## Background

A brand that sells model-truck parts online offers a two-speed gearbox for its 1/18 crawler. It needs the shift servo: a sub-micro position servo with its arm, lead and link, which moves the gearbox from one gear to the other on a radio channel. The trucks drive through water and mud. Servos travel in small parcels, and owners fit them with hand drivers. Those that leak, jam or lose their lead come back.

## Goals

- Change gear within 0.2 s at 6 V.
- Push with 2 N at the arm's linkage point. Stall torque is 0.04 N m at 6 V.
- When the gearbox's dogs are out of line, take no harm, and complete the shift once they line up.
- Hold either gear with at least 0.7 N at the shift eye.
- Keep water out to IP67.
- Stand being unplugged by the lead.

## Constraints

- Volume: 50,000 a year.
- Mount: two M1.6 screws at 19.5 mm centres, with heads 3 mm across.
- Shift eye: a 0.8 mm hole, parallel to the output axis, in a 1 mm thick lug. It lies 11.7 mm from that axis and 12 mm above the mount's face, and moves 2 mm each way.
- Size: at most 26 mm long over the mounting points, 9.5 mm wide in the body and 29 mm high with the arm.
- Mass: at most 5 g complete.
- Receiver: 4.8 to 6 V, pulses of 1 to 2 ms at 50 Hz, about 0.8 W at most. It has three 0.64 mm square pins at 2.54 mm pitch, supply in the middle, keyed beside the signal, and sits up to 120 mm away.
- Maker: a moulder of small plastic parts, with assembly by hand. Moulded sizes scatter by 0.08 mm; only holes whose core pins are tuned one by one hold closer.

---

## What a gear change asks

The eye moves 2 mm each way at 11.7 mm, which is only 10° of output. The hard case is dogs that don't line up: the arm must finish its stroke while the eye stands still, then deliver the shift later. So something between arm and eye must store the stroke.

I put the linkage screw 6.5 mm from the output axis. The 2 N push then needs 2 × 6.5 = 13 N mm.

## Fitting between two screw heads

Heads 3 mm across at 19.5 mm centres leave 16.5 mm for the body. I take 16 × 8.2 mm, with 0.7 mm walls.

| Choice | Taken | Alternative | Why it loses |
|---|---|---|---|
| Motor | upright, beside the potentiometer | lying under the gears | needs a crown gear, whose tooth depth changes with its own end play |
| Gear train | four meshes on three axes in a row | two meshes | 219:1 needs 14.8:1 each; a 10:148 pair on 3.9 mm centres has module 0.05 |
| Blocked dogs | spring link | rigid rod | the motor stalls at 0.8 W until the dogs meet |
| | | slipping clutch | stores nothing, so the shift never completes |
| Seams | bead of sealant | 0.5 mm rubber cord | wants a groove about 0.7 mm wide; even a 16.5 mm body leaves only 0.95 mm of end wall |

The motor hangs under a 0.8 mm gear deck at x = 3.94. The potentiometer hangs at x = −3.9, on the output axis, with the control board below it. A fixed pin stands between them. Gears alternate between the pin and the potentiometer's shaft, so an even number of meshes ends on the output.

## From 0.28 mN m to 40 N mm

The meshes are 10:42, 10:42, 11:41 and 9:30, or 219:1. A coreless motor, 6 × 8 mm, gives 0.28 mN m at stall and 24,000 rpm.

- Torque: 0.28 × 219 × 0.9⁴ = 40 N mm.
- Speed: 24,000 / 219 = 110 rpm, or 657° a second.

The first three meshes have module 0.15. The last has 0.2, a 25° pressure angle and 2.2 mm of face. It carries 40 / 3 = 13.3 N at stall, and with a tooth-form factor of 0.39 that is 13.3 / (2.2 × 0.2 × 0.39) = 78 MPa at the wheel's roots, so that wheel is glass-filled nylon and its pinion brass. The acetal gears before it see 57 MPa at most, by estimate. That is close to acetal's yield, but the spring keeps normal use well below stall. Whether the teeth outlast repeated stalls needs a trial before release.

All centres are 3.92 mm, 0.02 over nominal for backlash.

## A spring that waits for the dogs

The link is 0.55 mm stainless wire, coiled 590° round the arm's hub. One leg lies in a channel of the arm under the linkage screw, 0.1 mm wider than the wire, since moulding alone can take 0.08; the other ends in a Z-bend for the eye. Its rate is about 0.4 N mm a degree.

| State | Wound | Torque |
|---|---|---|
| In gear, arm at 35° | 25° | 10 N mm |
| Dogs blocked at mid-stroke | 35° | 14 N mm |
| Jammed in the far gear, arm at 45° | 55° | 22 N mm |

The last case bends the wire to 32 × 22 / (π × 0.55³) = 1,350 MPa; in the direction that tightens it, the coil then just closes on the hub. Hard spring wire this thin breaks at about 2,000 MPa, and the usual limit is 0.7 of that, 1,400 MPa. That is too close for an approximate rate: the rate must be measured, and the jammed spring checked for set.

## Bearings and position

The output runs in two plain bearings. The upper is a ring in the top case round a 3.2 mm journal. It is 0.68 mm long past its lead-in, and about 23 N at stall gives 23 / (3.2 × 0.68) = 11 MPa. The lower is the potentiometer's hardened 0.9 mm shaft, in a deck hole with 0.02 mm of play.

The gear pin's top and the journal place the top case. The lips on the gear deck only guide it on: two moulded sizes meet there, so they have 2 × 0.08 = 0.16 mm of play, where a close 0.01 would bind.

The output gear is pressed on the shaft's flat, so no backlash lies between that gear and the sensor. The controller works over ±45°; a lug stops the output at ±70°.

## Water

Each seam has a groove 0.3 mm wide and 0.25 deep, 0.2 from the outside. The bead forms an eye round every screw hole, so the screws need no washers. The sealant is free of silicone, whose vapour fouls brushes and the potentiometer's track.

A 3 × 0.7 O-ring seals the journal. Stretched, its cord is 0.68 mm in a 0.5 mm gap: 27% squeeze. It drags about 0.34 N/mm × 10 mm × 0.2 × 1.6 mm = 1.1 N mm. A nose under the arm keeps it in, so replacement arms need that nose too.

## Pieces and processes

At 50,000 a year moulds suit nearly every plastic piece.

| Piece | Material | Process | What it asks of the shape |
|---|---|---|---|
| Three case parts | PBT-GF30, steady in damp air | injection moulding | 0.5° draft, parting at the seams, core pins tuned for size and place |
| First and second gears | acetal | injection moulding, by a gear moulder | bores on tuned core pins, gates sunk in wells |
| Third gear, output gear | PA6-GF30 | injection moulding, by a gear moulder | the same, over shaped cores |
| Arm | PA6-GF30 | injection moulding | a slide for the hub's side hole, the spline's socket on a tuned core pin |
| Third pinion | brass C360 | turned from toothed wire | one chucking |
| Spring link | stainless spring steel 301 | wire bending, stress relief | one radius, 1.1 mm, at every bend outside the coil |
| Insulating slip | PET | die cutting | flat, self-adhesive |
| Control board | FR4 | etched, reflowed | hand joints all underneath |

Bought: motor with pinion, potentiometer, 0.8 × 8 dowel pin, O-ring, thread-forming screws, plug, lead wire, sealant and glue.

## Lead and board

The potentiometer's three pins go straight through the board. Two fine wires with slack reach the motor. The lead's three cores leave through a notch, squeezed 0.15 mm by a tongue. Inside, a glue bead 3.8 mm wide backs them against an opening of 3.3 mm. That is 0.25 mm of hold a side, and it lies wholly on the bead's rounded corners.

## Building and opening it

1. Press the third pinion into its wheel.
2. Glue motor and potentiometer into the middle case from below, and add the slip.
3. Press in the pin, stack the gears, and press on the output gear with the potentiometer centred and backed by an anvil.
4. Fill the upper groove and fit the top case.
5. Turn over, drop in the board, solder, lacquer and glue the lead. The upper bead must not skin before step 6.
6. Fill the lower groove, close the cover and drive four M1 screws before the sealant skins. Powered through the lead, the output runs to and fro meanwhile, so that its journal centres the top case.
7. Fit the greased O-ring last, so trapped air doesn't blow through wet sealant. Then fit arm and screws.

The owner can change arm and link. Opening the case means renewing both beads.

## Check against the brief

| Target | Verdict |
|---|---|
| Shift in 0.2 s | not shown yet: at full speed 70° takes 0.11 s free, 0.17 s against 15 N mm throughout. That leaves 0.03 s for the rotor's run-up, which has to be worked out from its inertia, and tested |
| 2 N push | met: 13 + 1.1 = 14.1 N mm of the 18 rated |
| 0.04 N m stall | just missed at the arm: 0.040 from the gears, 0.039 after the O-ring. Is that enough for the buyer? More motor would draw more than 0.81 W, and more ratio would bring the acetal nearer yield |
| Blocked dogs | met by calculation at mid-stroke: 15 N mm of the rated 18. Stuck in the far gear it is 19 at 35° and 23 at 45°, above the rating but below stall; how long the motor stands that is to be tested. After 0.2 s the controller caps the drive at 18 / 40 = 45%; the spring then stays wound at least (18 − 1.1) / 0.4 = 42° at 6 V, and (0.8 × 18 − 1.1) / 0.4 = 33° at 4.8 V. The eye needs 20° from gear to gear, so either finishes the shift |
| 0.7 N hold | met by estimate: 10 / 11.7 = 0.85 N, with power on; there is no brake |
| IP67 | to be tested |
| Unplugging by the lead | to be tested; the glue's narrow hold is the doubt, so the bead must first be spread behind the cover's two screw posts, to bear on them |
| 50,000 a year | suited to the moulds; not costed |
| Mount and eye | met: 19.5 mm centres; 0.55 mm wire in the 0.8 mm hole, √(11.3² + 3.1²) = 11.7 mm out, and straight from 10 to 13.4 mm above the mount's face, where the lug takes 11.5 to 12.5 |
| Size | met: 23.4 of 26 mm long, 8.2 of 9.5 wide, 25.9 of 29 high |
| Mass | met: 4.3 g estimated, of 5 |
| Receiver | met: 6 V × 0.135 A = 0.81 W, keyed plug, about 145 mm of lead for the 120; the board is laid out for 4.8 to 6 V and pulses of 1 to 2 ms |
| Moulding scatter | bores: met with tuned core pins, which in the case are tuned for place as well as size, to hold the centres. The arm's channel and the case's lips: met, with 0.1 and 0.16 mm of play. Missed by the output's journal and spline and the moulded gears' teeth: these aren't bores, and have only 0.06 and 0.04 mm of play, and centres only 0.02 mm over nominal. At 0.08 mm some would bind, and tuning helps only holes. So the plastic gears, with journal and spline, come from a gear moulder who holds these plays, at a higher price. Missed in height too: scatter adds up over the gear stacks, past their 0.1 to 0.15 mm of end play. On the pin, the deck's pad, the first gear and the ceiling alone can take 3 × 0.08 = 0.24 mm. The gear room needs more height, and shims to take up what is left over; how much has to be worked out together with the bearing, gland, stop lug and arm, which would all move. At the lower seam two sizes can take 0.16 mm: more than the lead's 0.15 of squeeze, and the board, clamped with no play, or the motor, only 0.1 mm above the cover's catch, could hold the seam open. The tongue must be longer and the catch lower, and the board's ribs need tips that crush |

Two more weak spots: if gland and journal are each 0.1 mm off, squeeze falls to 12%, so the gland needs a tuned core pin too. And the stop lug would bear 16.6 / (0.55 × 0.4) = 75 MPa at stall, so the controller stops 25° short of it.

The taller gear room and its shims are not in the model that follows, nor are the wider bead, longer tongue, lower catch and crushing tips. They, and the buyer's word on the stall torque, must be settled before release.

design.py (build123d, millimetres) builds the pieces and their assembly, and ends with product, the parts list, where each made piece names the folder of its shop programs. Its other words: bodies: what moves as one, the first standing still; joins: how the copies of a body hold; joints: a tree, each at 0 in the pose drawn; couples: gears, screws, belts and cables; cables: drawn only; order: each copy with the way it comes from, and how far; show: about six seconds of the product at work; beside: lies by the product; part_of: the larger machine; in_place: wound, tied or threaded where it sits; yearly: how many are made in a year; spec: the ratings, loads, sizes and flows of such a product; drives: what moves each axis; tools: tool points with their payload. Part 1 of 2:

FILE: design.py
"""Sub-micro shift servo for the two-speed gearbox of a model crawler, with its horn, lead and spring link."""

import functools
import math

from build123d import *


# Case. Its three parts share one origin, the middle of the base.
CASE_L, CASE_W, CORNER_R = 16, 8.2, 0.4
LOW_SEAM, HIGH_SEAM, LOW_DECK, HIGH_DECK = 4, 10, 14.2, 17
WALL, FLOOR = 0.7, 0.8
ROOM_L, ROOM_W = CASE_L - 2 * WALL, CASE_W - 2 * WALL
DRAFT = 0.5
EDGE_R, EDGE_BREAK, END_CHAMFER = 0.15, 0.1, 0.6
TOWER_R, LOBE_R, LOBE_BLEND = 4.3, 2.45, 0.8
BOSS_D, BOSS_H = 6.4, 0.2
BOSS_TOP = HIGH_DECK + BOSS_H
DIMPLE_X, DIMPLE_D, DIMPLE_DEPTH, DIMPLE_PIP = 5.1, 2, 0.3, 0.8
TAB_SPAN, TAB_SHOULDER, TAB_T = 23.4, 19.4, 0.8
MOUNT_PITCH, MOUNT_D = 19.5, 1.8  # for the M1.6 screws of the gearbox's servo mount
HOOD_W, HOOD_OUT, HOOD_Z, HOOD_R = 3.8, 0.8, 1.1, 0.3
NOTCH_W, NOTCH_Z = 2.6, 1.3
LEAD_SQUEEZE = 0.15  # of the cores' insulation, in the notch

# Fits, on the diameter unless they say otherwise. Moulded bearing bores come off ground core pins, tuned to 0.005 on the first shots
RUN_FIT, GLUE_FIT = 0.05, 0.1
GEAR_FIT, JOURNAL_FIT, CLOSE_FIT = 0.02, 0.06, 0.01  # what sets the gears' centres: bores and deck holes; output bearing, whose nylon journal swells; pin's upper seat and motor shaft
LIGHT_PRESS, POT_PRESS = 0.01, 0.02  # gear pin in the deck and third pinion in its wheel; potentiometer's shaft in the output gear
SEAM_FIT, END_PLAY = 0.08, 0.1  # a side between the case's parts, as two moulded sizes meet there and each scatters by 0.08; along an axis
LEAD_IN = 0.3

# Case screws, thread-forming: two from above at the output's end, two from below at the motor's
SCREW_X, SCREW_Y = 6.9, 3
SCREW_D, SCREW_HEAD_D, SCREW_HEAD_H = 1, 1.7, 0.6
CROSS_L, CROSS_W, CROSS_DEPTH, CROSS_ANGLE = 1.1, 0.28, 0.4, 30
TOP_SEAT, BOTTOM_SEAT, RECESS_R = 16, 0.6, 0.95
SCREW_PITCH, SCREW_CLEAR_D, SCREW_PILOT_D, POST_R = 0.25, 1.1, 0.8, 1
TOP_SCREW_L, BOTTOM_SCREW_L, TIP_ROOM = 14, 12, 0.55

# Gear train: module, pinion's teeth, wheel's teeth, pressure angle and shift of each mesh, from the motor on.
# Pinions are shifted out, wheels in. At stall the acetal teeth bear 57 MPa at most, those of filled nylon 82
MESHES = [(0.15, 10, 42, 20, 0.4), (0.15, 10, 42, 20, 0.4), (0.15, 11, 41, 20, 0.4), (0.2, 9, 30, 25, 0.35)]
RATIO = math.prod(wheel / pinion for _, pinion, wheel, *_ in MESHES)
PINION_ADDENDUM, WHEEL_ADDENDUM, ROOT_ROUND = 0.95, 1.1, 0.45  # in modules; with all play taken up, the contact ratio is 1.1 or more
CENTRES = 3.92  # 0.02 over nominal, for backlash
OUTPUT_X = -3.9
PIN_X = OUTPUT_X + CENTRES
MOTOR_X = PIN_X + CENTRES
# Heights in the gear stack: underside, top of the wheel, top of the pinion
GEAR_1 = (10.15, 10.95, 12.05)
GEAR_2 = (11.1, 11.9, 13.1)
GEAR_3 = (12.05, 13.05, 15.45)
STUB_D = 1.9  # over the third pinion's teeth, where they are turned down to key it in its wheel
THRUST_H, JOURNAL_D = 0.1, 3.2  # the output gear's collar over gear 2, and its journal
OUTPUT_Z = GEAR_2[2] + RUN_FIT + THRUST_H
OUTPUT_FACE = GEAR_3[2] - OUTPUT_Z
POCKET_INNER_R, POCKET_OUTER_R, POCKET_DEPTH = 1.2, 1.9, 0.9  # under the output wheel
# Each moulded gear has a ring of pin gates underneath, sunk in wells so that their vestiges clear what runs below
GATES, WHEEL_GATE_R, OUTPUT_GATE_R, GATE_WELL_D, GATE_WELL_DEPTH = 3, 1.9, 1.65, 1, 0.4
PINION_Z, PINION_L = 9.9, 1.3
PIN_D, PIN_L, PIN_Z, PIN_CHAMFER = 0.8, 8, 8.3, 0.08
OUTPUT_ROOM_R, PINION_ROOM_R = 3.35, 1.6
LOW_CEILING, HIGH_CEILING = LOW_DECK - FLOOR, GEAR_3[2] + END_PLAY
LUG_INNER_R, LUG_R, LUG_H, LUG_HALF = 2.15, 2.7, 0.5, 15
TRAVEL, STOP_ANGLE = 45, 70  # each way: the controller's range and the lug's
SPLINE_D, SPLINE_ROOT_D, SPLINE_TEETH, SPLINE_L, SPLINE_FIT = 3, 2.64, 20, 2, 0.02

# Seals. The walls are too thin for a gasket, so each seam has a groove in the middle case, filled with sealant
SEAL_LAND, SEAL_W, SEAL_DEPTH, SEAL_EYE_R, SEAL_DRAFT = 0.2, 0.3, 0.25, 0.8, 10
LEAD_SEAL = WALL / 2  # width and depth of the rebate round the lead and its tongue
# The output's O-ring lies in a gland in the boss, and a nose under the horn shuts it in. Gland and journal are polished in the mould
ORING_BORE, ORING_CORD = 3, 0.7
GLAND_D, GLAND_DEPTH, NOSE_D, NOSE_H = 4.2, 0.85, 4, 0.2

# Gear deck, and the motor, potentiometer and slip under it
DECK_UNDER = HIGH_SEAM - FLOOR
LIP_T, LIP_H, LIP_HALF, LIP_DRAFT = 0.7, 0.8, 55, 5
PIN_PAD_D, GEAR_POST_R, GEAR_POST_HALF = 2, 1.4, 100
CORING_D, CORING_Y = 1.5, 2
MOTOR_D, MOTOR_L, MOTOR_EDGE_R, MOTOR_NOSE_D, MOTOR_NOSE_H = 6, 8, 0.4, 2.3, 0.5
MOTOR_SHAFT_D, MOTOR_SHAFT_OUT, MOTOR_SHAFT_IN = 0.8, 2, 7
MOTOR_ROOM_R, MOTOR_SEAT_W, MOTOR_SEAT_HALF, MOTOR_WIRE_ANGLE = 3.15, 0.7, 80, 20
MOTOR_RPM, MOTOR_STALL, MESH_EFFICIENCY = 24000, 0.00028, 0.9
POT_D, POT_H, POT_FLAT, POT_ROOM_R = 6, 2.5, 2.6, 3.2
POT_Z = DECK_UNDER - POT_H
POT_SHAFT_D, POT_SHAFT_FLAT, POT_SHAFT_TOP = 0.9, 0.25, 15.2
WIPER_D, WIPER_Z, WIPER_H = 4.2, 0.75, 0.9
POT_LEG_Y, POT_LEG_PITCH, POT_LEG_T, POT_LEG_W, POT_PIN_W, POT_PIN_OUT = 2.2, 1.1, 0.2, 0.6, 0.35, 0.5
SLIP_L, SLIP_W, SLIP_T, SLIP_R = 4.4, 3.6, 0.2, 0.8

# Control board, clamped along its edges between four ribs and four ledges: their middle and length
BOARD_Z, BOARD_T, BOARD_GAP, BOARD_END_X = 2.2, 0.6, 0.1, 2.1
BOARD_TOP = BOARD_Z + BOARD_T
LEDGES, LEDGE_W = [(0.5, 2), (-5.5, 0.5)], 0.6
# Solder pads, all worked from underneath: ground, supply and pulse of the lead; ground, wiper and 3.3 V of the potentiometer; the motor
LEAD_PADS = [(-5.15, k * 1.05) for k in (1, 0, -1)]
POT_PADS, POT_HOLE_D = [(OUTPUT_X + k * POT_LEG_PITCH, POT_LEG_Y) for k in (-1, 0, 1)], 0.5
MOTOR_PADS = [(-1.55, 1.05), (-0.6, 1.05)]
MOTOR_LOOP, MOTOR_LOOP_R = (-2.2, -0.6), (1.65, 1.2)  # the motor wires' slack: middle and radii
BEAD_L, BEAD_W, BEAD_H, BEAD_R = 2.8, 3.8, 1.15, 0.4  # the glue over the lead's end

# Horn. Its origin is the middle of its underside, and its x runs along the spring's channel.
HORN_Z, HORN_ANGLE = 17.5, 6
HORN_BASE_D, HORN_BASE_H, HUB_D, HORN_H, HORN_EDGE_R = 6.1, 3.5, 5.2, 7.2, 0.25
ARM_UNDER, ARM_TIP, ARM_NEAR_ANGLE, ARM_FAR_ANGLE, ARM_BLEND = 1.5, 9.3, 8, 13, 1.5
TIP_NEAR_Y, TIP_FAR_Y = -0.8, 0.4
LAND_TOP, LAND_EDGE_R = 4.3, 0.15
NEAR_LAND_X = 3.3
FAR_LAND_X, FAR_LAND_END, FAR_LAND_Y, FAR_LAND_R = 3.4, 5.7, 1.85, 0.3
LINK_X, LINK_Y, LINK_BOSS_D, LINK_BOSS_UNDER = 6.3, -1.55, 3.25, 0.4
ANCHOR_X, ANCHOR_Y, ANCHOR_D = 4.5, -1.5, 0.7
SIDE_HOLE_Z, SIDE_HOLE_D, SIDE_HOLE_DEPTH = 4.9, 0.6, 0.5
HEAD_SEAT_D, HEAD_SEAT_DEPTH = 3.9, 0.3
# The horn's two button screws. A head: across, height of the rim, height, key
BUTTON_D, HORN_SCREW_HEAD, LINK_SCREW_HEAD, LINK_SCREW_GAP = 1.6, (3.5, 0.55, 1.5, 1.5), (3.8, 0.3, 1.2, 1.3), 1.4
HORN_SCREW_L, LINK_SCREW_L, BUTTON_PITCH, BUTTON_PILOT_D, BUTTON_CLEAR_D = 8, 4, 0.35, 1.35, 1.8
PILOT_DEPTH = HORN_SCREW_L - (HORN_H - HEAD_SEAT_DEPTH - SPLINE_L) + TIP_ROOM
SPLINE_TOP, SOCKET_DEPTH = HORN_Z + SPLINE_L - OUTPUT_Z, POT_SHAFT_TOP + END_PLAY - OUTPUT_Z  # in the output gear, from its underside

# Spring link: a left-hand coil with a long leg that ends in a Z-bend, and a short leg that a kink turns radial.
# In the truck the coil goes round the hub, short leg down in the horn's channel, and the Z-bend enters the shift shaft.
WIRE_D, COIL_R, COIL_PITCH, COIL_ANGLE, WIRE_BEND_R = 0.55, 3.1, 1.8, 590, 1.1
Z_TIP, Z_STEP, LONG_LEG = 2.4, 3.4, 10.2
SHORT_KINK, SHORT_LEG = 45, 4.1
KINK_R = COIL_R / math.sin(math.radians(SHORT_KINK))
HALF_KINK = WIRE_BEND_R * math.tan(math.radians(SHORT_KINK / 2))
SHORT_RUN = COIL_R / math.tan(math.radians(SHORT_KINK)) - HALF_KINK
# The channel fits the short leg, which stands proud of the lands, so that the linkage screw's head nips it
WIRE_NIP, WIRE_PLAY = 0.1, 0.1  # the play is more than the moulded channel's scatter
CHANNEL_W, CHANNEL_FLOOR = WIRE_D + WIRE_PLAY, LAND_TOP - WIRE_D + WIRE_NIP

# Keyed three-way servo plug for 0.64 square pins at 2.54 pitch
PLUG_W, PLUG_L, PLUG_T, PLUG_PITCH, PLUG_CHAMFER = 7.8, 14, 2.6, 2.54, 0.3
KEY_W, KEY_T = 1, 0.7
MOUTH, MOUTH_FLARE, CAVITY = 1, 1.4, 1.8
WINDOW_W, WINDOW_FROM, WINDOW_TO, WINDOW_DEPTH = 6.9, 3.4, 8.1, 0.25
DIVIDER_CUT_L, DIVIDER_CUT_DEPTH = 2, 0.9
LATCH_TIP, LATCH_W, LATCH_T, LATCH_DROP = 5.8, 1.4, 0.4, 0.85
CONTACT_FROM, CONTACT_BOX_L, CONTACT_L, CONTACT_T, CRIMP_L = 0.8, 4.8, 10.5, 0.2, 2.5
CORE_D, CORE_PITCH = 0.8, 0.85
CORE_Z = NOTCH_Z + (CORE_D - LEAD_SQUEEZE) / 2  # in the notch
FINE_WIRE_D = 0.4

ON_BASE = (Align.CENTER, Align.CENTER, Align.MIN)
HANGING = (Align.CENTER, Align.CENTER, Align.MAX)


def polar(radius, degrees):
    return radius * math.cos(math.radians(degrees)), radius * math.sin(math.radians(degrees))


def screw_places(*ends):
    return [(end * SCREW_X, side * SCREW_Y) for end in ends for side in (-1, 1)]


def sector(x, inner, outer, middle, half):
    """A piece of a ring about (x, 0)."""
    with BuildSketch() as sketch:
        with BuildLine():
            ThreePointArc(*[polar(outer, middle + a) for a in (-half, 0, half)])
            Line(polar(outer, middle + half), polar(inner, middle + half))
            ThreePointArc(*[polar(inner, middle + a) for a in (half, 0, -half)])
            Line(polar(inner, middle - half), polar(outer, middle - half))
        make_face()
    return Pos(x, 0) * sketch.sketch


def at_height(z, sketch):
    return Pos(0, 0, z) * sketch


def case_outline():
    with BuildSketch() as sketch:
        RectangleRounded(CASE_L, CASE_W, CORNER_R)
    return sketch.sketch


def recess_outline(end):
    """The two open corners in which the heads of the case screws lie."""
    with BuildSketch() as sketch:
        with Locations([(x + end * RECESS_R, y + math.copysign(RECESS_R, y)) for x, y in screw_places(end)]):
            RectangleRounded(4 * RECESS_R, 4 * RECESS_R, SCREW_HEAD_D / 2)
    return sketch.sketch


def well_outline():
    """The way in for potentiometer and motor, over the board"""
    with BuildSketch() as sketch:
        with Locations((OUTPUT_X, 0)):
            Rectangle(MOTOR_X - OUTPUT_X, ROOM_W, align=(Align.MIN, Align.CENTER))
            Circle(POT_ROOM_R)
        with Locations((MOTOR_X, 0)):
            Circle(MOTOR_ROOM_R)
    return sketch.sketch


def board_room():
    """The room for board, wires and motor, between the screw posts"""
    with BuildSketch() as sketch:
        with Locations((-ROOM_L / 2, 0)):
            Rectangle(ROOM_L / 2 + MOTOR_X, ROOM_W, align=(Align.MIN, Align.CENTER))
        with Locations((MOTOR_X, 0)):
            Circle(MOTOR_ROOM_R)
        with Locations(screw_places(-1)):
            Circle(POST_R, mode=Mode.SUBTRACT)
    return sketch.sketch


def ledge_outline(longer=0.0):
    """The four ribs of the middle case, and the four ledges under them"""
    with BuildSketch() as sketch:
        for x, length in LEDGES:
            with Locations([(x, side * (ROOM_W - LEDGE_W + WALL / 2) / 2) for side in (-1, 1)]):
                Rectangle(length + longer, LEDGE_W + WALL / 2)
    return sketch.sketch


def tower_outline():
    """The raised deck over the output gear, with the lobe over the gear pin."""
    with BuildSketch() as sketch:
        with Locations((OUTPUT_X, 0)):
            Circle(TOWER_R)
        with Locations((PIN_X, 0)):
            Circle(LOBE_R)
        fillet([v for v in sketch.vertices() if abs(v.Y) > LOBE_R / 2], LOBE_BLEND)
        with Locations((OUTPUT_X, 0)):
            Rectangle(CASE_L, 2 * CASE_W, align=(Align.MAX, Align.CENTER))
    return sketch.sketch


def seam_groove(seam, way):
    """The sealant's groove in a seam face of the middle case. An eye round each screw shuts its hole off from the inside"""
    land = SEAL_LAND + (seam - LOW_SEAM) * math.tan(math.radians(DRAFT))
    face = Plane((0, 0, seam), x_dir=(1, 0, 0), z_dir=(0, 0, way))
    with BuildPart() as groove:
        for inset, taper, mode in ((land, SEAL_DRAFT, Mode.ADD), (land + SEAL_W, -SEAL_DRAFT, Mode.SUBTRACT)):
            with BuildSketch(face):
                RectangleRounded(CASE_L - 2 * inset, CASE_W - 2 * inset, SEAL_EYE_R)
            extrude(amount=SEAL_DEPTH, taper=taper, mode=mode)
        with BuildSketch(face):
            with Locations(screw_places(-1, 1)):
                Circle(SEAL_EYE_R)
        extrude(amount=SEAL_DEPTH, taper=SEAL_DRAFT)
    return groove.part


def lead_rebate(longer=0.0):
    """The sealant's room in the cover, round the inner half of the lead's notch"""
    with BuildPart() as rebate:
        with BuildSketch(Plane.XY.offset(LOW_SEAM)):
            with Locations((-ROOM_L / 2 - LEAD_SEAL, 0)):
                Rectangle(LEAD_SEAL + longer, NOTCH_W + 2 * LEAD_SEAL, align=(Align.MIN, Align.CENTER))
        extrude(amount=LOW_SEAM - NOTCH_Z + LEAD_SEAL, dir=(0, 0, -1), taper=DRAFT)
    return rebate.part


@functools.cache
def make_top_case():
    with BuildPart() as case:
        extrude(at_height(HIGH_SEAM, case_outline()), HIGH_DECK - HIGH_SEAM, taper=DRAFT)
        # Step down to the lower deck, with its side edges broken, its end chamfered and a blend at the tower's foot
        with BuildPart(mode=Mode.SUBTRACT):
            with BuildSketch(Plane.YZ):
                with Locations((0, LOW_DECK)):
                    Rectangle(2 * CASE_W, HIGH_DECK, align=(Align.CENTER, Align.MIN))
                    with Locations((-CASE_W / 2, 0), (CASE_W / 2, 0)):
                        RegularPolygon(EDGE_R, 4)
            extrude(amount=CASE_L, both=True)
            extrude(at_height(LOW_DECK - EDGE_R, tower_outline()), HIGH_DECK - LOW_DECK + EDGE_R, taper=DRAFT, mode=Mode.SUBTRACT)
        with BuildSketch(Plane.XZ):
            with Locations((CASE_L / 2, LOW_DECK)):
                RegularPolygon(END_CHAMFER, 4)
        extrude(amount=CASE_W, both=True, mode=Mode.SUBTRACT)
        lower_deck = case.faces().filter_by(Plane.XY).sort_by(Axis.Z)[1]
        fillet(lower_deck.edges().filter_by(GeomType.LINE, reverse=True), EDGE_R)
        fillet(case.edges().group_by(Axis.Z)[-1], EDGE_R)
        # Mounting tabs
        with BuildSketch(Plane.XY.offset(HIGH_SEAM)):
            with BuildLine():
                for end in (1, -1):
                    ThreePointArc((end * TAB_SHOULDER / 2, -end * CASE_W / 2), (end * TAB_SPAN / 2, 0), (end * TAB_SHOULDER / 2, end * CASE_W / 2))
                    Line((end * TAB_SHOULDER / 2, end * CASE_W / 2), (-end * TAB_SHOULDER / 2, end * CASE_W / 2))
            make_face()
        extrude(amount=TAB_T, taper=DRAFT)
        with Locations((-MOUNT_PITCH / 2, 0, HIGH_SEAM), (MOUNT_PITCH / 2, 0, HIGH_SEAM)):
            Cylinder(MOUNT_D / 2, TAB_T, align=ON_BASE, mode=Mode.SUBTRACT)
        # Output boss, screw recesses, dimple
        with Locations((OUTPUT_X, 0, HIGH_DECK)):
            Cone(BOSS_D / 2, BOSS_D / 2 - BOSS_H / 2, BOSS_H, align=ON_BASE)
        extrude(at_height(TOP_SEAT, recess_outline(-1)), HIGH_DECK - TOP_SEAT, mode=Mode.SUBTRACT)
        with Locations((DIMPLE_X, 0, LOW_DECK)):
            Cone(DIMPLE_D / 2 - DIMPLE_DEPTH, DIMPLE_D / 2, DIMPLE_DEPTH, align=HANGING, mode=Mode.SUBTRACT)
        with Locations((DIMPLE_X, 0, LOW_DECK - DIMPLE_DEPTH)):
            Cone(DIMPLE_PIP / 2, DIMPLE_PIP / 4, DIMPLE_DEPTH / 2, align=ON_BASE)
        # Rooms for the wheels, the output gear and the last pinion
        with BuildSketch(Plane.XY.offset(HIGH_SEAM)):
            SlotOverall(ROOM_L, ROOM_W)
        extrude(amount=LOW_CEILING - HIGH_SEAM, taper=DRAFT, mode=Mode.SUBTRACT)
        with BuildSketch(Plane.XY.offset(HIGH_SEAM + LIP_H)):
            with Locations((OUTPUT_X, 0)):
                Circle(OUTPUT_ROOM_R)
            with Locations((PIN_X, 0)):
                Circle(PINION_ROOM_R)
        extrude(amount=HIGH_CEILING - HIGH_SEAM - LIP_H, taper=DRAFT, mode=Mode.SUBTRACT)
        # Output bearing, a full ring from the ceiling to the gland, and outside it the groove whose ends stop the lug
        with Locations((OUTPUT_X, 0, HIGH_CEILING)):
            Cylinder((JOURNAL_D + JOURNAL_FIT) / 2, HIGH_DECK, align=ON_BASE, mode=Mode.SUBTRACT)
            Cone((JOURNAL_D + LEAD_IN) / 2, JOURNAL_D / 2, LEAD_IN / 2, align=ON_BASE, mode=Mode.SUBTRACT)
        extrude(at_height(HIGH_CEILING, sector(OUTPUT_X, LUG_INNER_R - END_PLAY, LUG_R + END_PLAY, 180, STOP_ANGLE + LUG_HALF)), LUG_H, mode=Mode.SUBTRACT)
        # Gland of the O-ring, with a lead-in
        with Locations((OUTPUT_X, 0, BOSS_TOP)):
            Cylinder(GLAND_D / 2, GLAND_DEPTH, align=HANGING, mode=Mode.SUBTRACT)
            Cone(GLAND_D / 2, GLAND_D / 2 + EDGE_BREAK, LEAD_IN / 2, align=HANGING, mode=Mode.SUBTRACT)
        # Upper seat of the gear pin
        with Locations((PIN_X, 0, HIGH_CEILING)):
            Cylinder((PIN_D + CLOSE_FIT) / 2, PIN_Z + PIN_L + END_PLAY - HIGH_CEILING, align=ON_BASE, mode=Mode.SUBTRACT)
            Cone(PIN_D / 2 + LEAD_IN / 2, PIN_D / 2, LEAD_IN / 2, align=ON_BASE, mode=Mode.SUBTRACT)
        # Clearance holes of the top screws, pilots of the bottom screws
        with Locations(Plane.XY.offset(HIGH_SEAM)):
            with Locations(screw_places(-1)):
                Cylinder(SCREW_CLEAR_D / 2, TOP_SEAT - HIGH_SEAM, align=ON_BASE, mode=Mode.SUBTRACT)
            with Locations(screw_places(1)):
                Cylinder(SCREW_PILOT_D / 2, BOTTOM_SEAT + BOTTOM_SCREW_L + TIP_ROOM - HIGH_SEAM, align=ON_BASE, mode=Mode.SUBTRACT)
                Cone(SCREW_CLEAR_D / 2, SCREW_PILOT_D / 2, LEAD_IN, align=ON_BASE, mode=Mode.SUBTRACT)
    return case.part


def pot_outline(grown=0.0):
    """The potentiometer's round body with the flat that clocks it"""
    with BuildSketch() as sketch:
        Circle(POT_D / 2 + grown)
        with Locations((POT_FLAT + grown, 0)):
            Rectangle(POT_D, POT_D, align=(Align.MIN, Align.CENTER), mode=Mode.SUBTRACT)
    return sketch.sketch


def lead_tongue():
    """The tongue that grips the lead. Its root bridges the seam's groove, and its tip steps back, so that the sealant passes over the cores"""
    tip = NOTCH_Z + CORE_D - LEAD_SQUEEZE
    with BuildPart() as tongue:
        with BuildSketch(Plane.XY.offset(LOW_SEAM)):
            with Locations((-ROOM_L / 2, 0)):
                Rectangle(WALL + HOOD_OUT / 2, NOTCH_W - 2 * SEAM_FIT, align=(Align.MAX, Align.CENTER))
        extrude(amount=LOW_SEAM - tip, dir=(0, 0, -1), taper=DRAFT)
        with Locations((-ROOM_L / 2, 0, LOW_SEAM)):
            Box(WALL - SEAL_LAND / 2, NOTCH_W - 2 * SEAM_FIT, SEAL_DEPTH, align=(Align.MAX, Align.CENTER, Align.MIN))
        with Locations((-ROOM_L / 2, 0, tip)):
            Box(2 * LEAD_SEAL, NOTCH_W, LEAD_SEAL, align=ON_BASE, mode=Mode.SUBTRACT)
    return tongue.part


@functools.cache
def make_middle_case():
    grip_z = NOTCH_Z + CORE_D
    with BuildPart() as case:
        extrude(at_height(LOW_SEAM, case_outline()), HIGH_SEAM - LOW_SEAM, taper=DRAFT)
        # Room over the board, pockets for motor and potentiometer, coring between them
        extrude(at_height(LOW_SEAM, well_outline()), POT_Z - LOW_SEAM, taper=DRAFT, mode=Mode.SUBTRACT)
        extrude(Pos(OUTPUT_X, 0, POT_Z) * pot_outline(GLUE_FIT / 2), POT_H, mode=Mode.SUBTRACT)
        extrude(Pos(OUTPUT_X, 0, POT_Z) * pot_outline(LEAD_IN / 2), LEAD_IN, taper=30, mode=Mode.SUBTRACT)
        with Locations((MOTOR_X, 0, POT_Z)):
            Cylinder((MOTOR_D + GLUE_FIT) / 2, POT_H, align=ON_BASE, mode=Mode.SUBTRACT)
            Cone(MOTOR_ROOM_R - GEAR_FIT, MOTOR_D / 2, LEAD_IN, align=ON_BASE, mode=Mode.SUBTRACT)
        with Locations((PIN_X, -CORING_Y, POT_Z), (PIN_X, CORING_Y, POT_Z)):
            Cone(CORING_D / 2, CORING_D / 2 - POT_H * math.tan(math.radians(2 * DRAFT)), POT_H, align=ON_BASE, mode=Mode.SUBTRACT)
        # Four ribs reach into the bottom cover and locate it; their tips are the board's seat
        extrude(at_height(POT_Z, ledge_outline()), POT_Z - BOARD_TOP, dir=(0, 0, -1), taper=DRAFT)
        with BuildSketch(Plane.YZ):
            for side in (-1, 1):
                corners = [(0, LOW_SEAM), (-SEAM_FIT, BOARD_TOP + LEAD_IN), (-LEAD_IN / 2, BOARD_TOP), (WALL, BOARD_TOP), (WALL, LOW_SEAM)]
                Polygon(*[(side * (ROOM_W / 2 - SEAM_FIT + y), z) for y, z in corners[::side]], align=None)
        extrude(amount=CASE_L, both=True, mode=Mode.SUBTRACT)
        # Grooves for the sealant
        add([seam_groove(LOW_SEAM, 1), seam_groove(HIGH_SEAM, -1)], mode=Mode.SUBTRACT)
        # Hood over the lead, and the tongue that grips it in the cover's notch
        with BuildSketch(Plane.XY.offset(LOW_SEAM)):
            with Locations((-CASE_L / 2 - SEAM_FIT, 0)):
                RectangleRounded(HOOD_OUT, HOOD_W, HOOD_R, align=(Align.MAX, Align.CENTER))
        extrude(amount=LOW_SEAM - HOOD_Z, dir=(0, 0, -1), taper=DRAFT)
        with Locations((-CASE_L / 2, 0, grip_z)):
            Box(3 * HOOD_OUT, NOTCH_W, grip_z, align=HANGING, mode=Mode.SUBTRACT)
        add(lead_tongue())
        # On the gear deck: two lips that guide the top case on, the pad under gear 1 and the post under gear 2
        for x, middle in ((-(ROOM_L - ROOM_W) / 2, 180), ((ROOM_L - ROOM_W) / 2, 0)):
            outer = ROOM_W / 2 - SEAM_FIT
            extrude(at_height(HIGH_SEAM, sector(x, outer - LIP_T, outer, middle, LIP_HALF)), LIP_H, taper=LIP_DRAFT)
        with Locations((PIN_X, 0, HIGH_SEAM)):
            Cylinder(PIN_PAD_D / 2, GEAR_1[0] - HIGH_SEAM, align=ON_BASE)
        extrude(at_height(HIGH_SEAM, sector(OUTPUT_X, POT_SHAFT_D / 4, GEAR_POST_R, 180, GEAR_POST_HALF)), GEAR_2[0] - HIGH_SEAM)
        # Holes for the motor's nose, the gear pin and the screws, and the output's lower bearing, which runs on up the post.
        # It is closer than the potentiometer's own bore, so the sensor takes no side load
        with Locations((MOTOR_X, 0, DECK_UNDER)):
            Cylinder((MOTOR_NOSE_D + GEAR_FIT) / 2, FLOOR, align=ON_BASE, mode=Mode.SUBTRACT)
        with Locations((OUTPUT_X, 0, DECK_UNDER)):
            Cylinder((POT_SHAFT_D + GEAR_FIT) / 2, GEAR_2[0] - DECK_UNDER, align=ON_BASE, mode=Mode.SUBTRACT)
            Cone((POT_SHAFT_D + LEAD_IN) / 2, POT_SHAFT_D / 2, LEAD_IN / 2, align=ON_BASE, mode=Mode.SUBTRACT)
        with Locations((PIN_X, 0, GEAR_1[0])):
            Cylinder((PIN_D - LIGHT_PRESS) / 2, GEAR_1[0] - PIN_Z, align=HANGING, mode=Mode.SUBTRACT)
            Cone(PIN_D / 2 - LIGHT_PRESS, PIN_D / 2 + LEAD_IN / 2, LEAD_IN, align=HANGING, mode=Mode.SUBTRACT)
        half = (HIGH_SEAM - LOW_SEAM) / 2
        waist = SCREW_CLEAR_D / 2 - half * math.tan(math.radians(DRAFT))
        with Locations([(x, y, LOW_SEAM + half) for x, y in screw_places(-1, 1)]):
            Cone(SCREW_CLEAR_D / 2, waist, half, align=HANGING, mode=Mode.SUBTRACT)
            Cone(waist, SCREW_CLEAR_D / 2, half, align=ON_BASE, mode=Mode.SUBTRACT)
    return case.part


@functools.cache
def make_bottom_cover():
    with BuildPart() as cover:
        extrude(at_height(LOW_SEAM, case_outline()), LOW_SEAM, dir=(0, 0, -1), taper=DRAFT)
        fillet(cover.edges().group_by(Axis.Z)[0], EDGE_R)
        extrude(recess_outline(1), BOTTOM_SEAT, mode=Mode.SUBTRACT)
        # Room for board and motor, with a lead-in, four ledges for the board and a catch under the motor's rim
        extrude(at_height(LOW_SEAM, board_room()), LOW_SEAM - FLOOR, dir=(0, 0, -1), taper=DRAFT, mode=Mode.SUBTRACT)
        with BuildSketch(Plane.XY.offset(LOW_SEAM)):
            with Locations((POST_R - SCREW_X, 0)):
                Rectangle(SCREW_X - POST_R + MOTOR_X, ROOM_W + LEAD_IN, align=(Align.MIN, Align.CENTER))
            with Locations((MOTOR_X, 0)):
                Circle(MOTOR_ROOM_R + LEAD_IN / 2)
        extrude(amount=LEAD_IN, dir=(0, 0, -1), taper=30, mode=Mode.SUBTRACT)
        extrude(at_height(FLOOR, ledge_outline(2 * LEAD_IN)), BOARD_Z - FLOOR, taper=DRAFT)
        seat = sector(MOTOR_X, MOTOR_ROOM_R - MOTOR_SEAT_W, MOTOR_ROOM_R + WALL / 2, 0, MOTOR_SEAT_HALF)
        extrude(at_height(FLOOR, seat), DECK_UNDER - MOTOR_L - END_PLAY - FLOOR)
        # Notch for the lead
        with Locations((-CASE_L / 2, 0, NOTCH_Z)):
            Box(3 * WALL, NOTCH_W, LOW_SEAM, align=ON_BASE, mode=Mode.SUBTRACT)
        add(lead_rebate(LEAD_IN), mode=Mode.SUBTRACT)
        # Pilots of the top screws, clearance holes of the bottom screws
        with Locations(Plane.XY.offset(LOW_SEAM)):
            with Locations(screw_places(-1)):
                Cylinder(SCREW_PILOT_D / 2, LOW_SEAM - (TOP_SEAT - TOP_SCREW_L - TIP_ROOM), align=HANGING, mode=Mode.SUBTRACT)
                Cone(SCREW_PILOT_D / 2, SCREW_CLEAR_D / 2, LEAD_IN, align=HANGING, mode=Mode.SUBTRACT)
            with Locations(screw_places(1)):
                Cylinder(SCREW_CLEAR_D / 2, LOW_SEAM, align=HANGING, mode=Mode.SUBTRACT)
    return cover.part


def gear_outline(module, teeth, angle, shift, addendum, phase=0.0):
    """Involute teeth with round roots; phase is the angle of the first tooth's middle."""
    alpha = math.radians(angle)
    pitch = module * teeth / 2
    base, root, tip = pitch * math.cos(alpha), pitch - module * (1.25 - shift), pitch + module * (addendum + shift)
    foot = max(base, root + ROOT_ROUND * module)

    def half_tooth(radius):
        roll = math.acos(min(base / radius, 1))
        return math.degrees((math.pi / 2 + 2 * shift * math.tan(alpha)) / teeth + math.tan(alpha) - alpha - math.tan(roll) + roll)

    with BuildSketch() as sketch:
        with BuildLine():
            for k in range(teeth):
                middle, step = phase + 360 * k / teeth, 360 / teeth
                for side in (-1, 1):
                    ThreePointArc(*[polar(r, middle + side * half_tooth(r)) for r in (foot, (foot + tip) / 2, tip)])
                ThreePointArc(*[polar(tip, middle + side * half_tooth(tip)) for side in (-1, 0, 1)])
                ThreePointArc(polar(foot, middle + half_tooth(foot)), polar(root, middle + step / 2), polar(foot, middle + step - half_tooth(foot)))
        make_face()
    return sketch.sketch


def pinion_outline(mesh):
    """A gap faces -x on the motor and the gear pin, a tooth faces +x on the output's axis."""
    module, teeth, _, angle, shift = MESHES[mesh]
    return gear_outline(module, teeth, angle, shift, PINION_ADDENDUM, phase=0 if teeth % 2 else 180 / teeth)


def wheel_outline(mesh):
    module, _, teeth, angle, shift = MESHES[mesh]
    return gear_outline(module, teeth, angle, -shift, WHEEL_ADDENDUM)


def stub_socket_outline():
    """The third pinion's stub, with the press fit taken off tips, flanks and roots"""
    with BuildSketch() as sketch:
        add(pinion_outline(3))
        Circle(STUB_D / 2, mode=Mode.INTERSECT)
        offset(amount=-LIGHT_PRESS / 2)
    return sketch.sketch


def gate_places(radius):
    return [polar(radius, 360 * k / GATES) for k in range(GATES)]


def gate_well_outline(radius):
    """The wells in which a gear's gates lie"""
    with BuildSketch() as sketch:
        with Locations(gate_places(radius)):
            Circle(GATE_WELL_D / 2)
    return sketch.sketch


def compound_gear(mesh, heights, shaft_d):
    """The wheel of one mesh under the pinion of the next, moulded with its bore and a lead-in underneath"""
    under, face, top = heights
    with BuildPart() as gear:
        extrude(wheel_outline(mesh), face - under, dir=(0, 0, 1))
        extrude(pinion_outline(mesh + 1), top - under, dir=(0, 0, 1))
        with Locations(Plane.YX):
            CounterSinkHole((shaft_d + GEAR_FIT) / 2, (shaft_d + LEAD_IN) / 2, counter_sink_angle=90)
        extrude(gate_well_outline(WHEEL_GATE_R), GATE_WELL_DEPTH, taper=DRAFT, mode=Mode.SUBTRACT)
    return gear.part


@functools.cache
def make_first_gear():
    return compound_gear(0, GEAR_1, PIN_D)


@functools.cache
def make_second_gear():
    return compound_gear(1, GEAR_2, POT_SHAFT_D)


@functools.cache
def make_third_gear():
    """A wheel with a toothed hole for the third pinion, countersunk to clear its shoulder"""
    with BuildPart() as gear:
        extrude(wheel_outline(2), GEAR_3[1] - GEAR_3[0], dir=(0, 0, 1))
        extrude(stub_socket_outline(), GEAR_3[1] - GEAR_3[0], dir=(0, 0, 1), mode=Mode.SUBTRACT)
        with Locations((0, 0, GEAR_3[1] - GEAR_3[0])):
            Cone(STUB_D / 2 - EDGE_BREAK, STUB_D / 2 + EDGE_BREAK, 2 * EDGE_BREAK, align=HANGING, mode=Mode.SUBTRACT)
        extrude(gate_well_outline(WHEEL_GATE_R), GATE_WELL_DEPTH, taper=DRAFT, mode=Mode.SUBTRACT)
    return gear.part


@functools.cache
def make_third_pinion():
    """The most loaded teeth, of brass pinion wire. The stub is pressed into the third gear up to its shoulder"""
    under, face, top = GEAR_3
    with BuildPart() as pinion:
        Cylinder(STUB_D / 2, face - under, align=ON_BASE)
        chamfer(pinion.edges().group_by(Axis.Z)[0], LEAD_IN / 2)
        extrude(pinion_outline(3), top - under, dir=(0, 0, 1), mode=Mode.INTERSECT)
        extrude(at_height(face - under, pinion_outline(3)), top - face, dir=(0, 0, 1))
        with Locations(Plane.YX):
            CounterSinkHole((PIN_D + GEAR_FIT) / 2, PIN_D / 2 + EDGE_BREAK, counter_sink_angle=90)
    return pinion.part


def make_motor_pinion():
    """The motor's maker presses it on"""
    with BuildPart() as pinion:
        extrude(pinion_outline(0), PINION_L, dir=(0, 0, 1))
        Cylinder(MOTOR_SHAFT_D / 2, PINION_L, align=ON_BASE, mode=Mode.SUBTRACT)
    return pinion.part


def spline_outline(grown=0.0, phase=0.0):
    """The 3 mm, 20-tooth servo spline"""
    corners = ((SPLINE_D, -0.1), (SPLINE_D, 0.1), (SPLINE_ROOT_D, 0.4), (SPLINE_ROOT_D, 0.6))
    with BuildSketch() as sketch:
        Polygon(*[polar(d / 2 + grown, phase + 360 * (k + part) / SPLINE_TEETH) for k in range(SPLINE_TEETH) for d, part in corners], align=None)
    return sketch.sketch


def flatted_shaft_outline(grown=0.0):
    """The keyed end of the potentiometer's shaft"""
    with BuildSketch() as sketch:
        Circle(POT_SHAFT_D / 2 + grown)
        with Locations((POT_SHAFT_FLAT + grown, 0)):
            Rectangle(POT_SHAFT_D, 2 * POT_SHAFT_D, align=(Align.MIN, Align.CENTER), mode=Mode.SUBTRACT)
    return sketch.sketch


@functools.cache
def make_output_gear():
    with BuildPart() as gear:
        extrude(wheel_outline(3), OUTPUT_FACE, dir=(0, 0, 1))
        # Journal, stop lug and spline
        Cylinder(JOURNAL_D / 2, SPLINE_TOP - SPLINE_L - END_PLAY, align=ON_BASE)
        chamfer(gear.edges().group_by(Axis.Z)[-1], PIN_CHAMFER)
        extrude(at_height(OUTPUT_FACE, sector(0, LUG_INNER_R, LUG_R, 180, LUG_HALF)), LUG_H)
        extrude(spline_outline(phase=HORN_ANGLE), SPLINE_TOP)
        with BuildSketch(Plane.XZ):
            outside = SPLINE_D / 2 + RUN_FIT
            Polygon((outside - LEAD_IN, SPLINE_TOP), (outside, SPLINE_TOP - LEAD_IN), (outside, SPLINE_TOP), align=None)
        revolve(axis=Axis.Z, mode=Mode.SUBTRACT)
        # Thrust collar and pocket under the wheel; the gates lie in bays of the pocket
        Cylinder(POCKET_INNER_R - EDGE_BREAK, THRUST_H, align=HANGING)
        with BuildSketch():
            Circle(POCKET_OUTER_R)
            Circle(POCKET_INNER_R, mode=Mode.SUBTRACT)
        extrude(amount=POCKET_DEPTH, taper=DRAFT, mode=Mode.SUBTRACT)
        extrude(gate_well_outline(OUTPUT_GATE_R), POCKET_DEPTH, taper=DRAFT, mode=Mode.SUBTRACT)
        # The flatted socket is tight on the potentiometer's shaft, round and flat alike, and stops on the step of the flat
        extrude(at_height(-THRUST_H, flatted_shaft_outline(-POT_PRESS / 2)), THRUST_H + SOCKET_DEPTH, mode=Mode.SUBTRACT)
        extrude(at_height(-THRUST_H, flatted_shaft_outline(EDGE_BREAK)), LEAD_IN, taper=30, mode=Mode.SUBTRACT)
        # Pilot of the horn screw
        with Locations((0, 0, SPLINE_TOP)):
            CounterSinkHole(BUTTON_PILOT_D / 2, BUTTON_D / 2, PILOT_DEPTH, counter_sink_angle=60)
    return gear.part


def arm_outline():
    """The arm's sides leave the base as tangents; the near one blends into the linkage screw's boss."""
    near, far = polar(HORN_BASE_D / 2, ARM_NEAR_ANGLE - 90), polar(HORN_BASE_D / 2, 90 - ARM_FAR_ANGLE)
    near_end = (LINK_X, near[1] + (LINK_X - near[0]) * math.tan(math.radians(ARM_NEAR_ANGLE)))
    with BuildSketch() as sketch:
        Circle(HORN_BASE_D / 2)
        Polygon(near, near_end, (ARM_TIP, TIP_NEAR_Y), (ARM_TIP, TIP_FAR_Y), (FAR_LAND_END, FAR_LAND_Y), far, align=None)
        with Locations((LINK_X, LINK_Y)):
            Circle(LINK_BOSS_D / 2)
        fillet([v for v in sketch.vertices() if NEAR_LAND_X < v.X < LINK_X and v.Y < LINK_Y], ARM_BLEND)
        fillet(sketch.vertices().group_by(Axis.X)[-1], HORN_EDGE_R)
    return sketch.sketch


def lands_outline():
    """The two lands beside the channel; the near one's inner end slants along the spring's kink."""
    slant = math.radians(SHORT_KINK)
    corner = KINK_R + CHANNEL_W / 2 * math.tan(slant / 2)
    heel = -CHANNEL_W / 2 - (corner - NEAR_LAND_X) * math.tan(slant)
    with BuildSketch() as sketch:
        Polygon((corner, -CHANNEL_W / 2), (NEAR_LAND_X, heel), (NEAR_LAND_X, -ARM_TIP), (2 * ARM_TIP, -ARM_TIP), (2 * ARM_TIP, -CHANNEL_W / 2), align=None)
        fillet(sketch.vertices(), WIRE_BEND_R - CHANNEL_W / 2)
        with Locations((FAR_LAND_X, CHANNEL_W / 2)):
            RectangleRounded(FAR_LAND_END - FAR_LAND_X, HORN_BASE_D, FAR_LAND_R, align=(Align.MIN, Align.MIN))
    return sketch.sketch


@functools.cache
def make_horn():
    with BuildPart() as horn:
        # Arm with its two lands, and between them the channel for the spring's short leg, on a raised floor
        extrude(at_height(ARM_UNDER, arm_outline()), LAND_TOP - ARM_UNDER, taper=DRAFT)
        fillet(horn.edges().group_by(Axis.Z)[-1], LAND_EDGE_R)
        with BuildSketch(Plane.XY.offset(CHANNEL_FLOOR)):
            Rectangle(3 * ARM_TIP, ARM_TIP)
            add(lands_outline(), mode=Mode.SUBTRACT)
        extrude(amount=LAND_TOP, mode=Mode.SUBTRACT)
        with BuildSketch(Plane.XY.offset(HORN_BASE_H)):
            with Locations((KINK_R, 0)):
                Rectangle(ARM_TIP, ARM_TIP, align=(Align.MAX, Align.CENTER))
            add(lands_outline(), mode=Mode.SUBTRACT)
        extrude(amount=LAND_TOP, mode=Mode.SUBTRACT)
        shoulder = horn.faces().filter_by(Plane.XY).sort_by(Axis.Z)[1]
        fillet([e for e in shoulder.edges() if e.bounding_box().min.X < NEAR_LAND_X / 2], HORN_EDGE_R)
        # Base and the linkage screw's boss, under the arm
        for place, d, under in (((0, 0), HORN_BASE_D, 0), ((LINK_X, LINK_Y), LINK_BOSS_D, LINK_BOSS_UNDER)):
            with BuildSketch(Plane.XY.offset(ARM_UNDER)):
                with Locations(place):
                    Circle(d / 2)
            extrude(amount=ARM_UNDER - under, dir=(0, 0, -1), taper=DRAFT)
        fillet([e for e in horn.edges() if e.bounding_box().max.Z < ARM_UNDER / 2], HORN_EDGE_R)
        # Hub, with the seat of the horn screw and a small hole in its side
        with BuildSketch(Plane.XY.offset(HORN_BASE_H)):
            Circle(HUB_D / 2)
        extrude(amount=HORN_H - HORN_BASE_H, taper=DRAFT)
        fillet(horn.edges().group_by(Axis.Z)[-1], HORN_EDGE_R)
        with Locations((0, 0, HORN_H)):
            CounterBoreHole(BUTTON_CLEAR_D / 2, HEAD_SEAT_D / 2, HEAD_SEAT_DEPTH)
        with Locations(Plane.YZ.offset(-HUB_D / 2)):
            with Locations((0, SIDE_HOLE_Z)):
                Cylinder(SIDE_HOLE_D / 2, SIDE_HOLE_DEPTH, align=ON_BASE, mode=Mode.SUBTRACT)
        # Socket for the 3 mm, 20-tooth spline
        extrude(spline_outline(SPLINE_FIT), SPLINE_L, mode=Mode.SUBTRACT)
        Cone((SPLINE_D + LEAD_IN) / 2, SPLINE_ROOT_D / 2, LEAD_IN, align=ON_BASE, mode=Mode.SUBTRACT)
        # Nose that keeps the O-ring in its gland
        Cone(NOSE_D / 2, (NOSE_D + LEAD_IN) / 2, NOSE_H, align=HANGING)
        Cylinder((SPLINE_D + LEAD_IN) / 2, NOSE_H, align=HANGING, mode=Mode.SUBTRACT)
        # Pilot of the linkage screw, and the small blind hole beside it
        with Locations((LINK_X, LINK_Y, LAND_TOP)):
            CounterSinkHole(BUTTON_PILOT_D / 2, BUTTON_D / 2, counter_sink_angle=60)
        with Locations((ANCHOR_X, ANCHOR_Y, LAND_TOP)):
            Hole(ANCHOR_D / 2, LAND_TOP - HORN_BASE_H)
    return horn.part


def spring_path():
    """The wire's centre line, from the tip of the Z-bend. The coil stands on z, and both legs leave it square to that axis."""
    steps = 30
    step = COIL_ANGLE / steps
    start = Vector(0, COIL_R, 0)
    elbow = start - Vector(LONG_LEG + WIRE_BEND_R, 0, 0)
    knee = elbow + Vector(0, 0, Z_STEP + 2 * WIRE_BEND_R)
    with BuildLine() as path:
        FilletPolyline(knee - Vector(Z_TIP + WIRE_BEND_R, 0, 0), knee, elbow, start, radius=WIRE_BEND_R)
        at, way = start, Vector(1, 0, 0)
        for k in range(1, steps + 1):
            # The pitch sets in over the first arc and runs out over the last
            rise = COIL_PITCH * min(k - 0.5, steps - 1) * step / 360
            arc = TangentArc(at, (*polar(COIL_R, 90 - k * step), rise), tangent=way)
            at, way = arc @ 1, arc % 1
        kink = at + way * (SHORT_RUN + HALF_KINK)
        FilletPolyline(at, kink, kink + way.rotate(Axis.Z, SHORT_KINK) * (SHORT_LEG + HALF_KINK), radius=WIRE_BEND_R)
    return path.wire()


@functools.cache
def make_spring_link():
    path = spring_path()
    with BuildPart() as spring:
        with BuildSketch(Plane(path @ 0, z_dir=path % 0)):
            Circle(WIRE_D / 2)
        sweep(path=path)
    return spring.part


def board_outline():
    """It clears the two screw posts and the motor"""
    with BuildSketch() as sketch:
        with Locations((-ROOM_L / 2 + BOARD_GAP, 0)):
            Rectangle(ROOM_L / 2 - BOARD_GAP + BOARD_END_X, ROOM_W - 2 * BOARD_GAP, align=(Align.MIN, Align.CENTER))
        with Locations(screw_places(-1)):
            Circle(POST_R + BOARD_GAP, mode=Mode.SUBTRACT)
        with Locations((MOTOR_X, 0)):
            Circle(MOTOR_D / 2 + BOARD_GAP, mode=Mode.SUBTRACT)
    return sketch.sketch


def make_control_board():
    with BuildPart() as board:
        extrude(board_outline(), BOARD_T)
        with Locations(POT_PADS):
            Hole(POT_HOLE_D / 2)
    return board.part


def make_lead_glue():
    """A bead of glue round the lead's end and its joints. It is wider than the notch, so a pull on the lead goes into the cover's wall"""
    with BuildPart() as bead:
        Box(BEAD_L, BEAD_W, BEAD_H, align=(Align.MIN, Align.CENTER, Align.MAX))
        fillet(bead.edges().filter_by(Axis.Z) + bead.edges().group_by(Axis.Z)[0], BEAD_R)
        with BuildSketch(Plane.YZ):
            with Locations((0, -CORE_D / 2)):
                SlotOverall(2 * LEAD_PADS[0][1] + CORE_D, CORE_D + RUN_FIT)
        extrude(amount=BEAD_L - BEAD_R, mode=Mode.SUBTRACT)
    return bead.part


def make_top_sealant():
    """The bead of the upper seam, as it cures in the shut case"""
    with BuildPart() as bead:
        add(seam_groove(HIGH_SEAM, -1))
        with Locations([(x, y, HIGH_SEAM) for x, y in screw_places(-1, 1)]):
            Hole(SCREW_CLEAR_D / 2)
    return bead.part


def make_bottom_sealant():
    """The bead of the lower seam, which runs on down both flanks of the tongue and round each core of the lead"""
    with BuildPart() as bead:
        add([seam_groove(LOW_SEAM, 1), lead_rebate()])
        add(lead_tongue(), mode=Mode.SUBTRACT)
        with Locations([(x, y, LOW_SEAM) for x, y in screw_places(-1, 1)]):
            Hole(SCREW_CLEAR_D / 2)
        with BuildSketch(Plane.YZ):
            with Locations((0, CORE_Z)):
                with GridLocations(CORE_PITCH, 0, 3, 1):
                    Circle(CORE_D / 2)
        extrude(amount=-CASE_L, mode=Mode.SUBTRACT)
    return bead.part


def make_output_seal():
    with BuildPart() as ring:
        Torus((ORING_BORE + ORING_CORD) / 2, ORING_CORD / 2)
    return ring.part


def make_insulating_slip():
    with BuildPart() as slip:
        with BuildSketch():
            RectangleRounded(SLIP_L, SLIP_W, SLIP_R)
        extrude(amount=SLIP_T)
    return slip.part

def make_motor_can():
    with BuildPart() as can:
        Cylinder(MOTOR_D / 2, MOTOR_L, align=HANGING)
        fillet(can.edges().group_by(Axis.Z)[-1], MOTOR_EDGE_R)
        Cylinder(MOTOR_NOSE_D / 2, MOTOR_NOSE_H, align=ON_BASE)
        with Locations((0, 0, -MOTOR_L)):
            Cylinder(MOTOR_D / 2 - MOTOR_EDGE_R, MOTOR_EDGE_R / 2, align=ON_BASE, mode=Mode.SUBTRACT)
        with Locations((0, 0, MOTOR_NOSE_H)):
            Hole((MOTOR_SHAFT_D + CLOSE_FIT) / 2, MOTOR_NOSE_H + MOTOR_SHAFT_IN + RUN_FIT)
    return can.part


def make_motor_rotor():
    with BuildPart() as rotor:
        with Locations((0, 0, -MOTOR_SHAFT_IN)):
            Cylinder(MOTOR_SHAFT_D / 2, MOTOR_SHAFT_IN + MOTOR_SHAFT_OUT, align=ON_BASE)
        chamfer(rotor.edges().group_by(Axis.Z)[-1], EDGE_BREAK)
    return rotor.part


def make_potentiometer_body():
    with BuildPart() as body:
        extrude(pot_outline(), POT_H)
        chamfer(body.edges().group_by(Axis.Z)[-1], LEAD_IN)
        with Locations((0, 0, WIPER_Z - END_PLAY)):
            Cylinder(WIPER_D / 2 + END_PLAY, WIPER_H + 3 * END_PLAY, align=ON_BASE, mode=Mode.SUBTRACT)
            Cylinder((POT_SHAFT_D + RUN_FIT) / 2, POT_H, align=ON_BASE, mode=Mode.SUBTRACT)
        # Three legs, which narrow to pins where they pass through the board
        with Locations((0, POT_LEG_Y, 0)):
            with GridLocations(POT_LEG_PITCH, 0, 3, 1):
                Box(POT_LEG_W, POT_LEG_T, POT_Z - BOARD_TOP - LEAD_IN, align=HANGING)
                Box(POT_PIN_W, POT_LEG_T, POT_Z - BOARD_Z + POT_PIN_OUT, align=HANGING)
    return body.part


def make_potentiometer_shaft():
    with BuildPart() as shaft:
        with Locations((0, 0, WIPER_Z)):
            Cylinder(WIPER_D / 2, WIPER_H, align=ON_BASE)
            Cylinder(POT_SHAFT_D / 2, OUTPUT_Z - THRUST_H - POT_Z - WIPER_Z, align=ON_BASE)
        extrude(at_height(POT_H, flatted_shaft_outline()), POT_SHAFT_TOP - POT_Z - POT_H)
        chamfer(shaft.edges().group_by(Axis.Z)[-1], EDGE_BREAK)
    return shaft.part


def make_gear_pin():
    """A ground stainless dowel, pressed into the deck; its top end dowels the top case"""
    with BuildPart() as pin:
        Cylinder(PIN_D / 2, PIN_L, align=ON_BASE)
        chamfer(pin.edges().filter_by(GeomType.CIRCLE), PIN_CHAMFER)
    return pin.part


def case_screw(length):
    """A pan head with a cross recess."""
    with BuildPart() as screw:
        Cylinder(SCREW_HEAD_D / 2, SCREW_HEAD_H, align=ON_BASE)
        fillet(screw.edges().group_by(Axis.Z)[-1], SCREW_D / 4)
        Cylinder(SCREW_D / 2, length, align=HANGING)
        chamfer(screw.edges().group_by(Axis.Z)[0], LEAD_IN / 2)
        with BuildSketch(Plane.XY.offset(SCREW_HEAD_H)):
            for turn in (0, 90):
                Rectangle(CROSS_L, CROSS_W, rotation=CROSS_ANGLE + turn)
        extrude(amount=-CROSS_DEPTH, mode=Mode.SUBTRACT)
    return screw.part


def make_top_screw():
    return case_screw(TOP_SCREW_L)


def make_bottom_screw():
    return case_screw(BOTTOM_SCREW_L)


def button_screw(length, head_d, rim, head_h, key):
    """A button head with a hexagon socket."""
    crown = 0.7 * key
    with BuildPart() as screw:
        with BuildSketch(Plane.XZ):
            with BuildLine():
                Polyline((crown, head_h), (0, head_h), (0, 0), (head_d / 2, 0), (head_d / 2, rim))
                RadiusArc((head_d / 2, rim), (crown, head_h), -0.4 * head_d)
            make_face()
        revolve(axis=Axis.Z)
        Cylinder(BUTTON_D / 2, length, align=HANGING)
        chamfer(screw.edges().group_by(Axis.Z)[0], BUTTON_D / 8)
        with BuildSketch(Plane.XY.offset(head_h)):
            RegularPolygon(key / 2, 6, major_radius=False)
        extrude(amount=-0.7 * head_h, mode=Mode.SUBTRACT)
    return screw.part


def make_horn_screw():
    return button_screw(HORN_SCREW_L, *HORN_SCREW_HEAD)


def make_linkage_screw():
    return button_screw(LINK_SCREW_L, *LINK_SCREW_HEAD)


def make_plug_housing():
    """The mouth is at y = 0, the latches are on top."""
    from_top = (Align.CENTER, Align.MIN, Align.MAX)
    ways = [(k * PLUG_PITCH, PLUG_T / 2) for k in (-1, 0, 1)]
    with BuildPart() as plug:
        with Locations((0, 0, PLUG_T)):
            Box(PLUG_W, PLUG_L, PLUG_T, align=from_top)
        chamfer(plug.edges().filter_by(Axis.Y).group_by(Axis.Z)[0], PLUG_CHAMFER)
        # Key, beside the signal's way
        with BuildSketch(Plane.XY.offset(PLUG_T - KEY_T)):
            Polygon((PLUG_W / 2, 0), (PLUG_W / 2 + KEY_W, KEY_W), (PLUG_W / 2 + KEY_W, PLUG_L), (PLUG_W / 2, PLUG_L), align=None)
        extrude(amount=KEY_T)
        # Window over the contacts, with the dividers cut lower at its front
        with Locations((0, WINDOW_FROM, PLUG_T)):
            Box(WINDOW_W, WINDOW_TO - WINDOW_FROM, WINDOW_DEPTH, align=from_top, mode=Mode.SUBTRACT)
            Box(WINDOW_W, DIVIDER_CUT_L, DIVIDER_CUT_DEPTH, align=from_top, mode=Mode.SUBTRACT)
            with GridLocations(PLUG_PITCH, 0, 3, 1):
                Box(CAVITY, WINDOW_TO - WINDOW_FROM, PLUG_T / 2, align=from_top, mode=Mode.SUBTRACT)
        # Flared mouths and the cavities behind them
        for size, start, depth, taper in ((MOUTH_FLARE, 0, LEAD_IN, 35), (MOUTH, 0, CONTACT_FROM, 0), (CAVITY, CONTACT_FROM, PLUG_L, 0)):
            with BuildSketch(Plane.XZ.offset(-start)):
                with Locations(ways):
                    Rectangle(size, size)
            extrude(amount=depth, dir=(0, 1, 0), taper=taper, mode=Mode.SUBTRACT)
        # Latches, which drop in behind the contacts' boxes
        for x, _ in ways:
            with BuildSketch(Plane.YZ.offset(x)):
                Polygon((WINDOW_TO, PLUG_T - EDGE_BREAK), (LATCH_TIP, PLUG_T - WINDOW_DEPTH), (LATCH_TIP, PLUG_T - LATCH_DROP), (WINDOW_TO, PLUG_T - LATCH_T), align=None)
            extrude(amount=LATCH_W / 2, both=True)
    return plug.part


def make_plug_contact():
    """A folded box with a spring leaf for the pin, a spine, and a barrel crimped on the core."""
    side = CAVITY - RUN_FIT
    with BuildPart() as contact:
        with BuildSketch(Plane.XZ):
            RectangleRounded(side, side, 1.5 * CONTACT_T)
            Rectangle(side - 2 * CONTACT_T, side - 2 * CONTACT_T, mode=Mode.SUBTRACT)
        extrude(amount=-CONTACT_BOX_L)
        with Locations((side / 5, 2 * CONTACT_BOX_L / 3, side / 2)):
            Box(side / 4, CONTACT_BOX_L / 4, 3 * CONTACT_T, mode=Mode.SUBTRACT)
        with BuildSketch(Plane.YZ):
            floor, crest = CONTACT_T - side / 2, -MOUTH / 4
            leaf = [(CONTACT_T, floor), (CONTACT_BOX_L / 2, crest), (CONTACT_BOX_L - CONTACT_T, floor)]
            Polygon(*[(y, z - CONTACT_T / 2) for y, z in leaf], *leaf[::-1], align=None)
        extrude(amount=MOUTH / 2, both=True)
        with Locations((0, 0, -side / 2)):
            Box(MOUTH, CONTACT_L, CONTACT_T, align=(Align.CENTER, Align.MIN, Align.MIN))
        with BuildSketch(Plane.XZ.offset(-CONTACT_L)):
            Circle((side - CONTACT_T) / 2)
            Circle(CORE_D / 2, mode=Mode.SUBTRACT)
        extrude(amount=CRIMP_L)
    return contact.part


HORN_PLACE = Location((OUTPUT_X, 0, HORN_Z), (0, 0, HORN_ANGLE))
LINK_SCREW_PLACE = HORN_PLACE * Location((LINK_X, LINK_Y, LAND_TOP + LINK_SCREW_GAP))
PLUG_PLACE = Location((22.55, -17.25, 1.35), (4.5, -22, 5))
SPRING_PLACE = Location((11.8, -16.55, -0.06), (0, 0, 25)) * Rot(7.3, 0, 0)
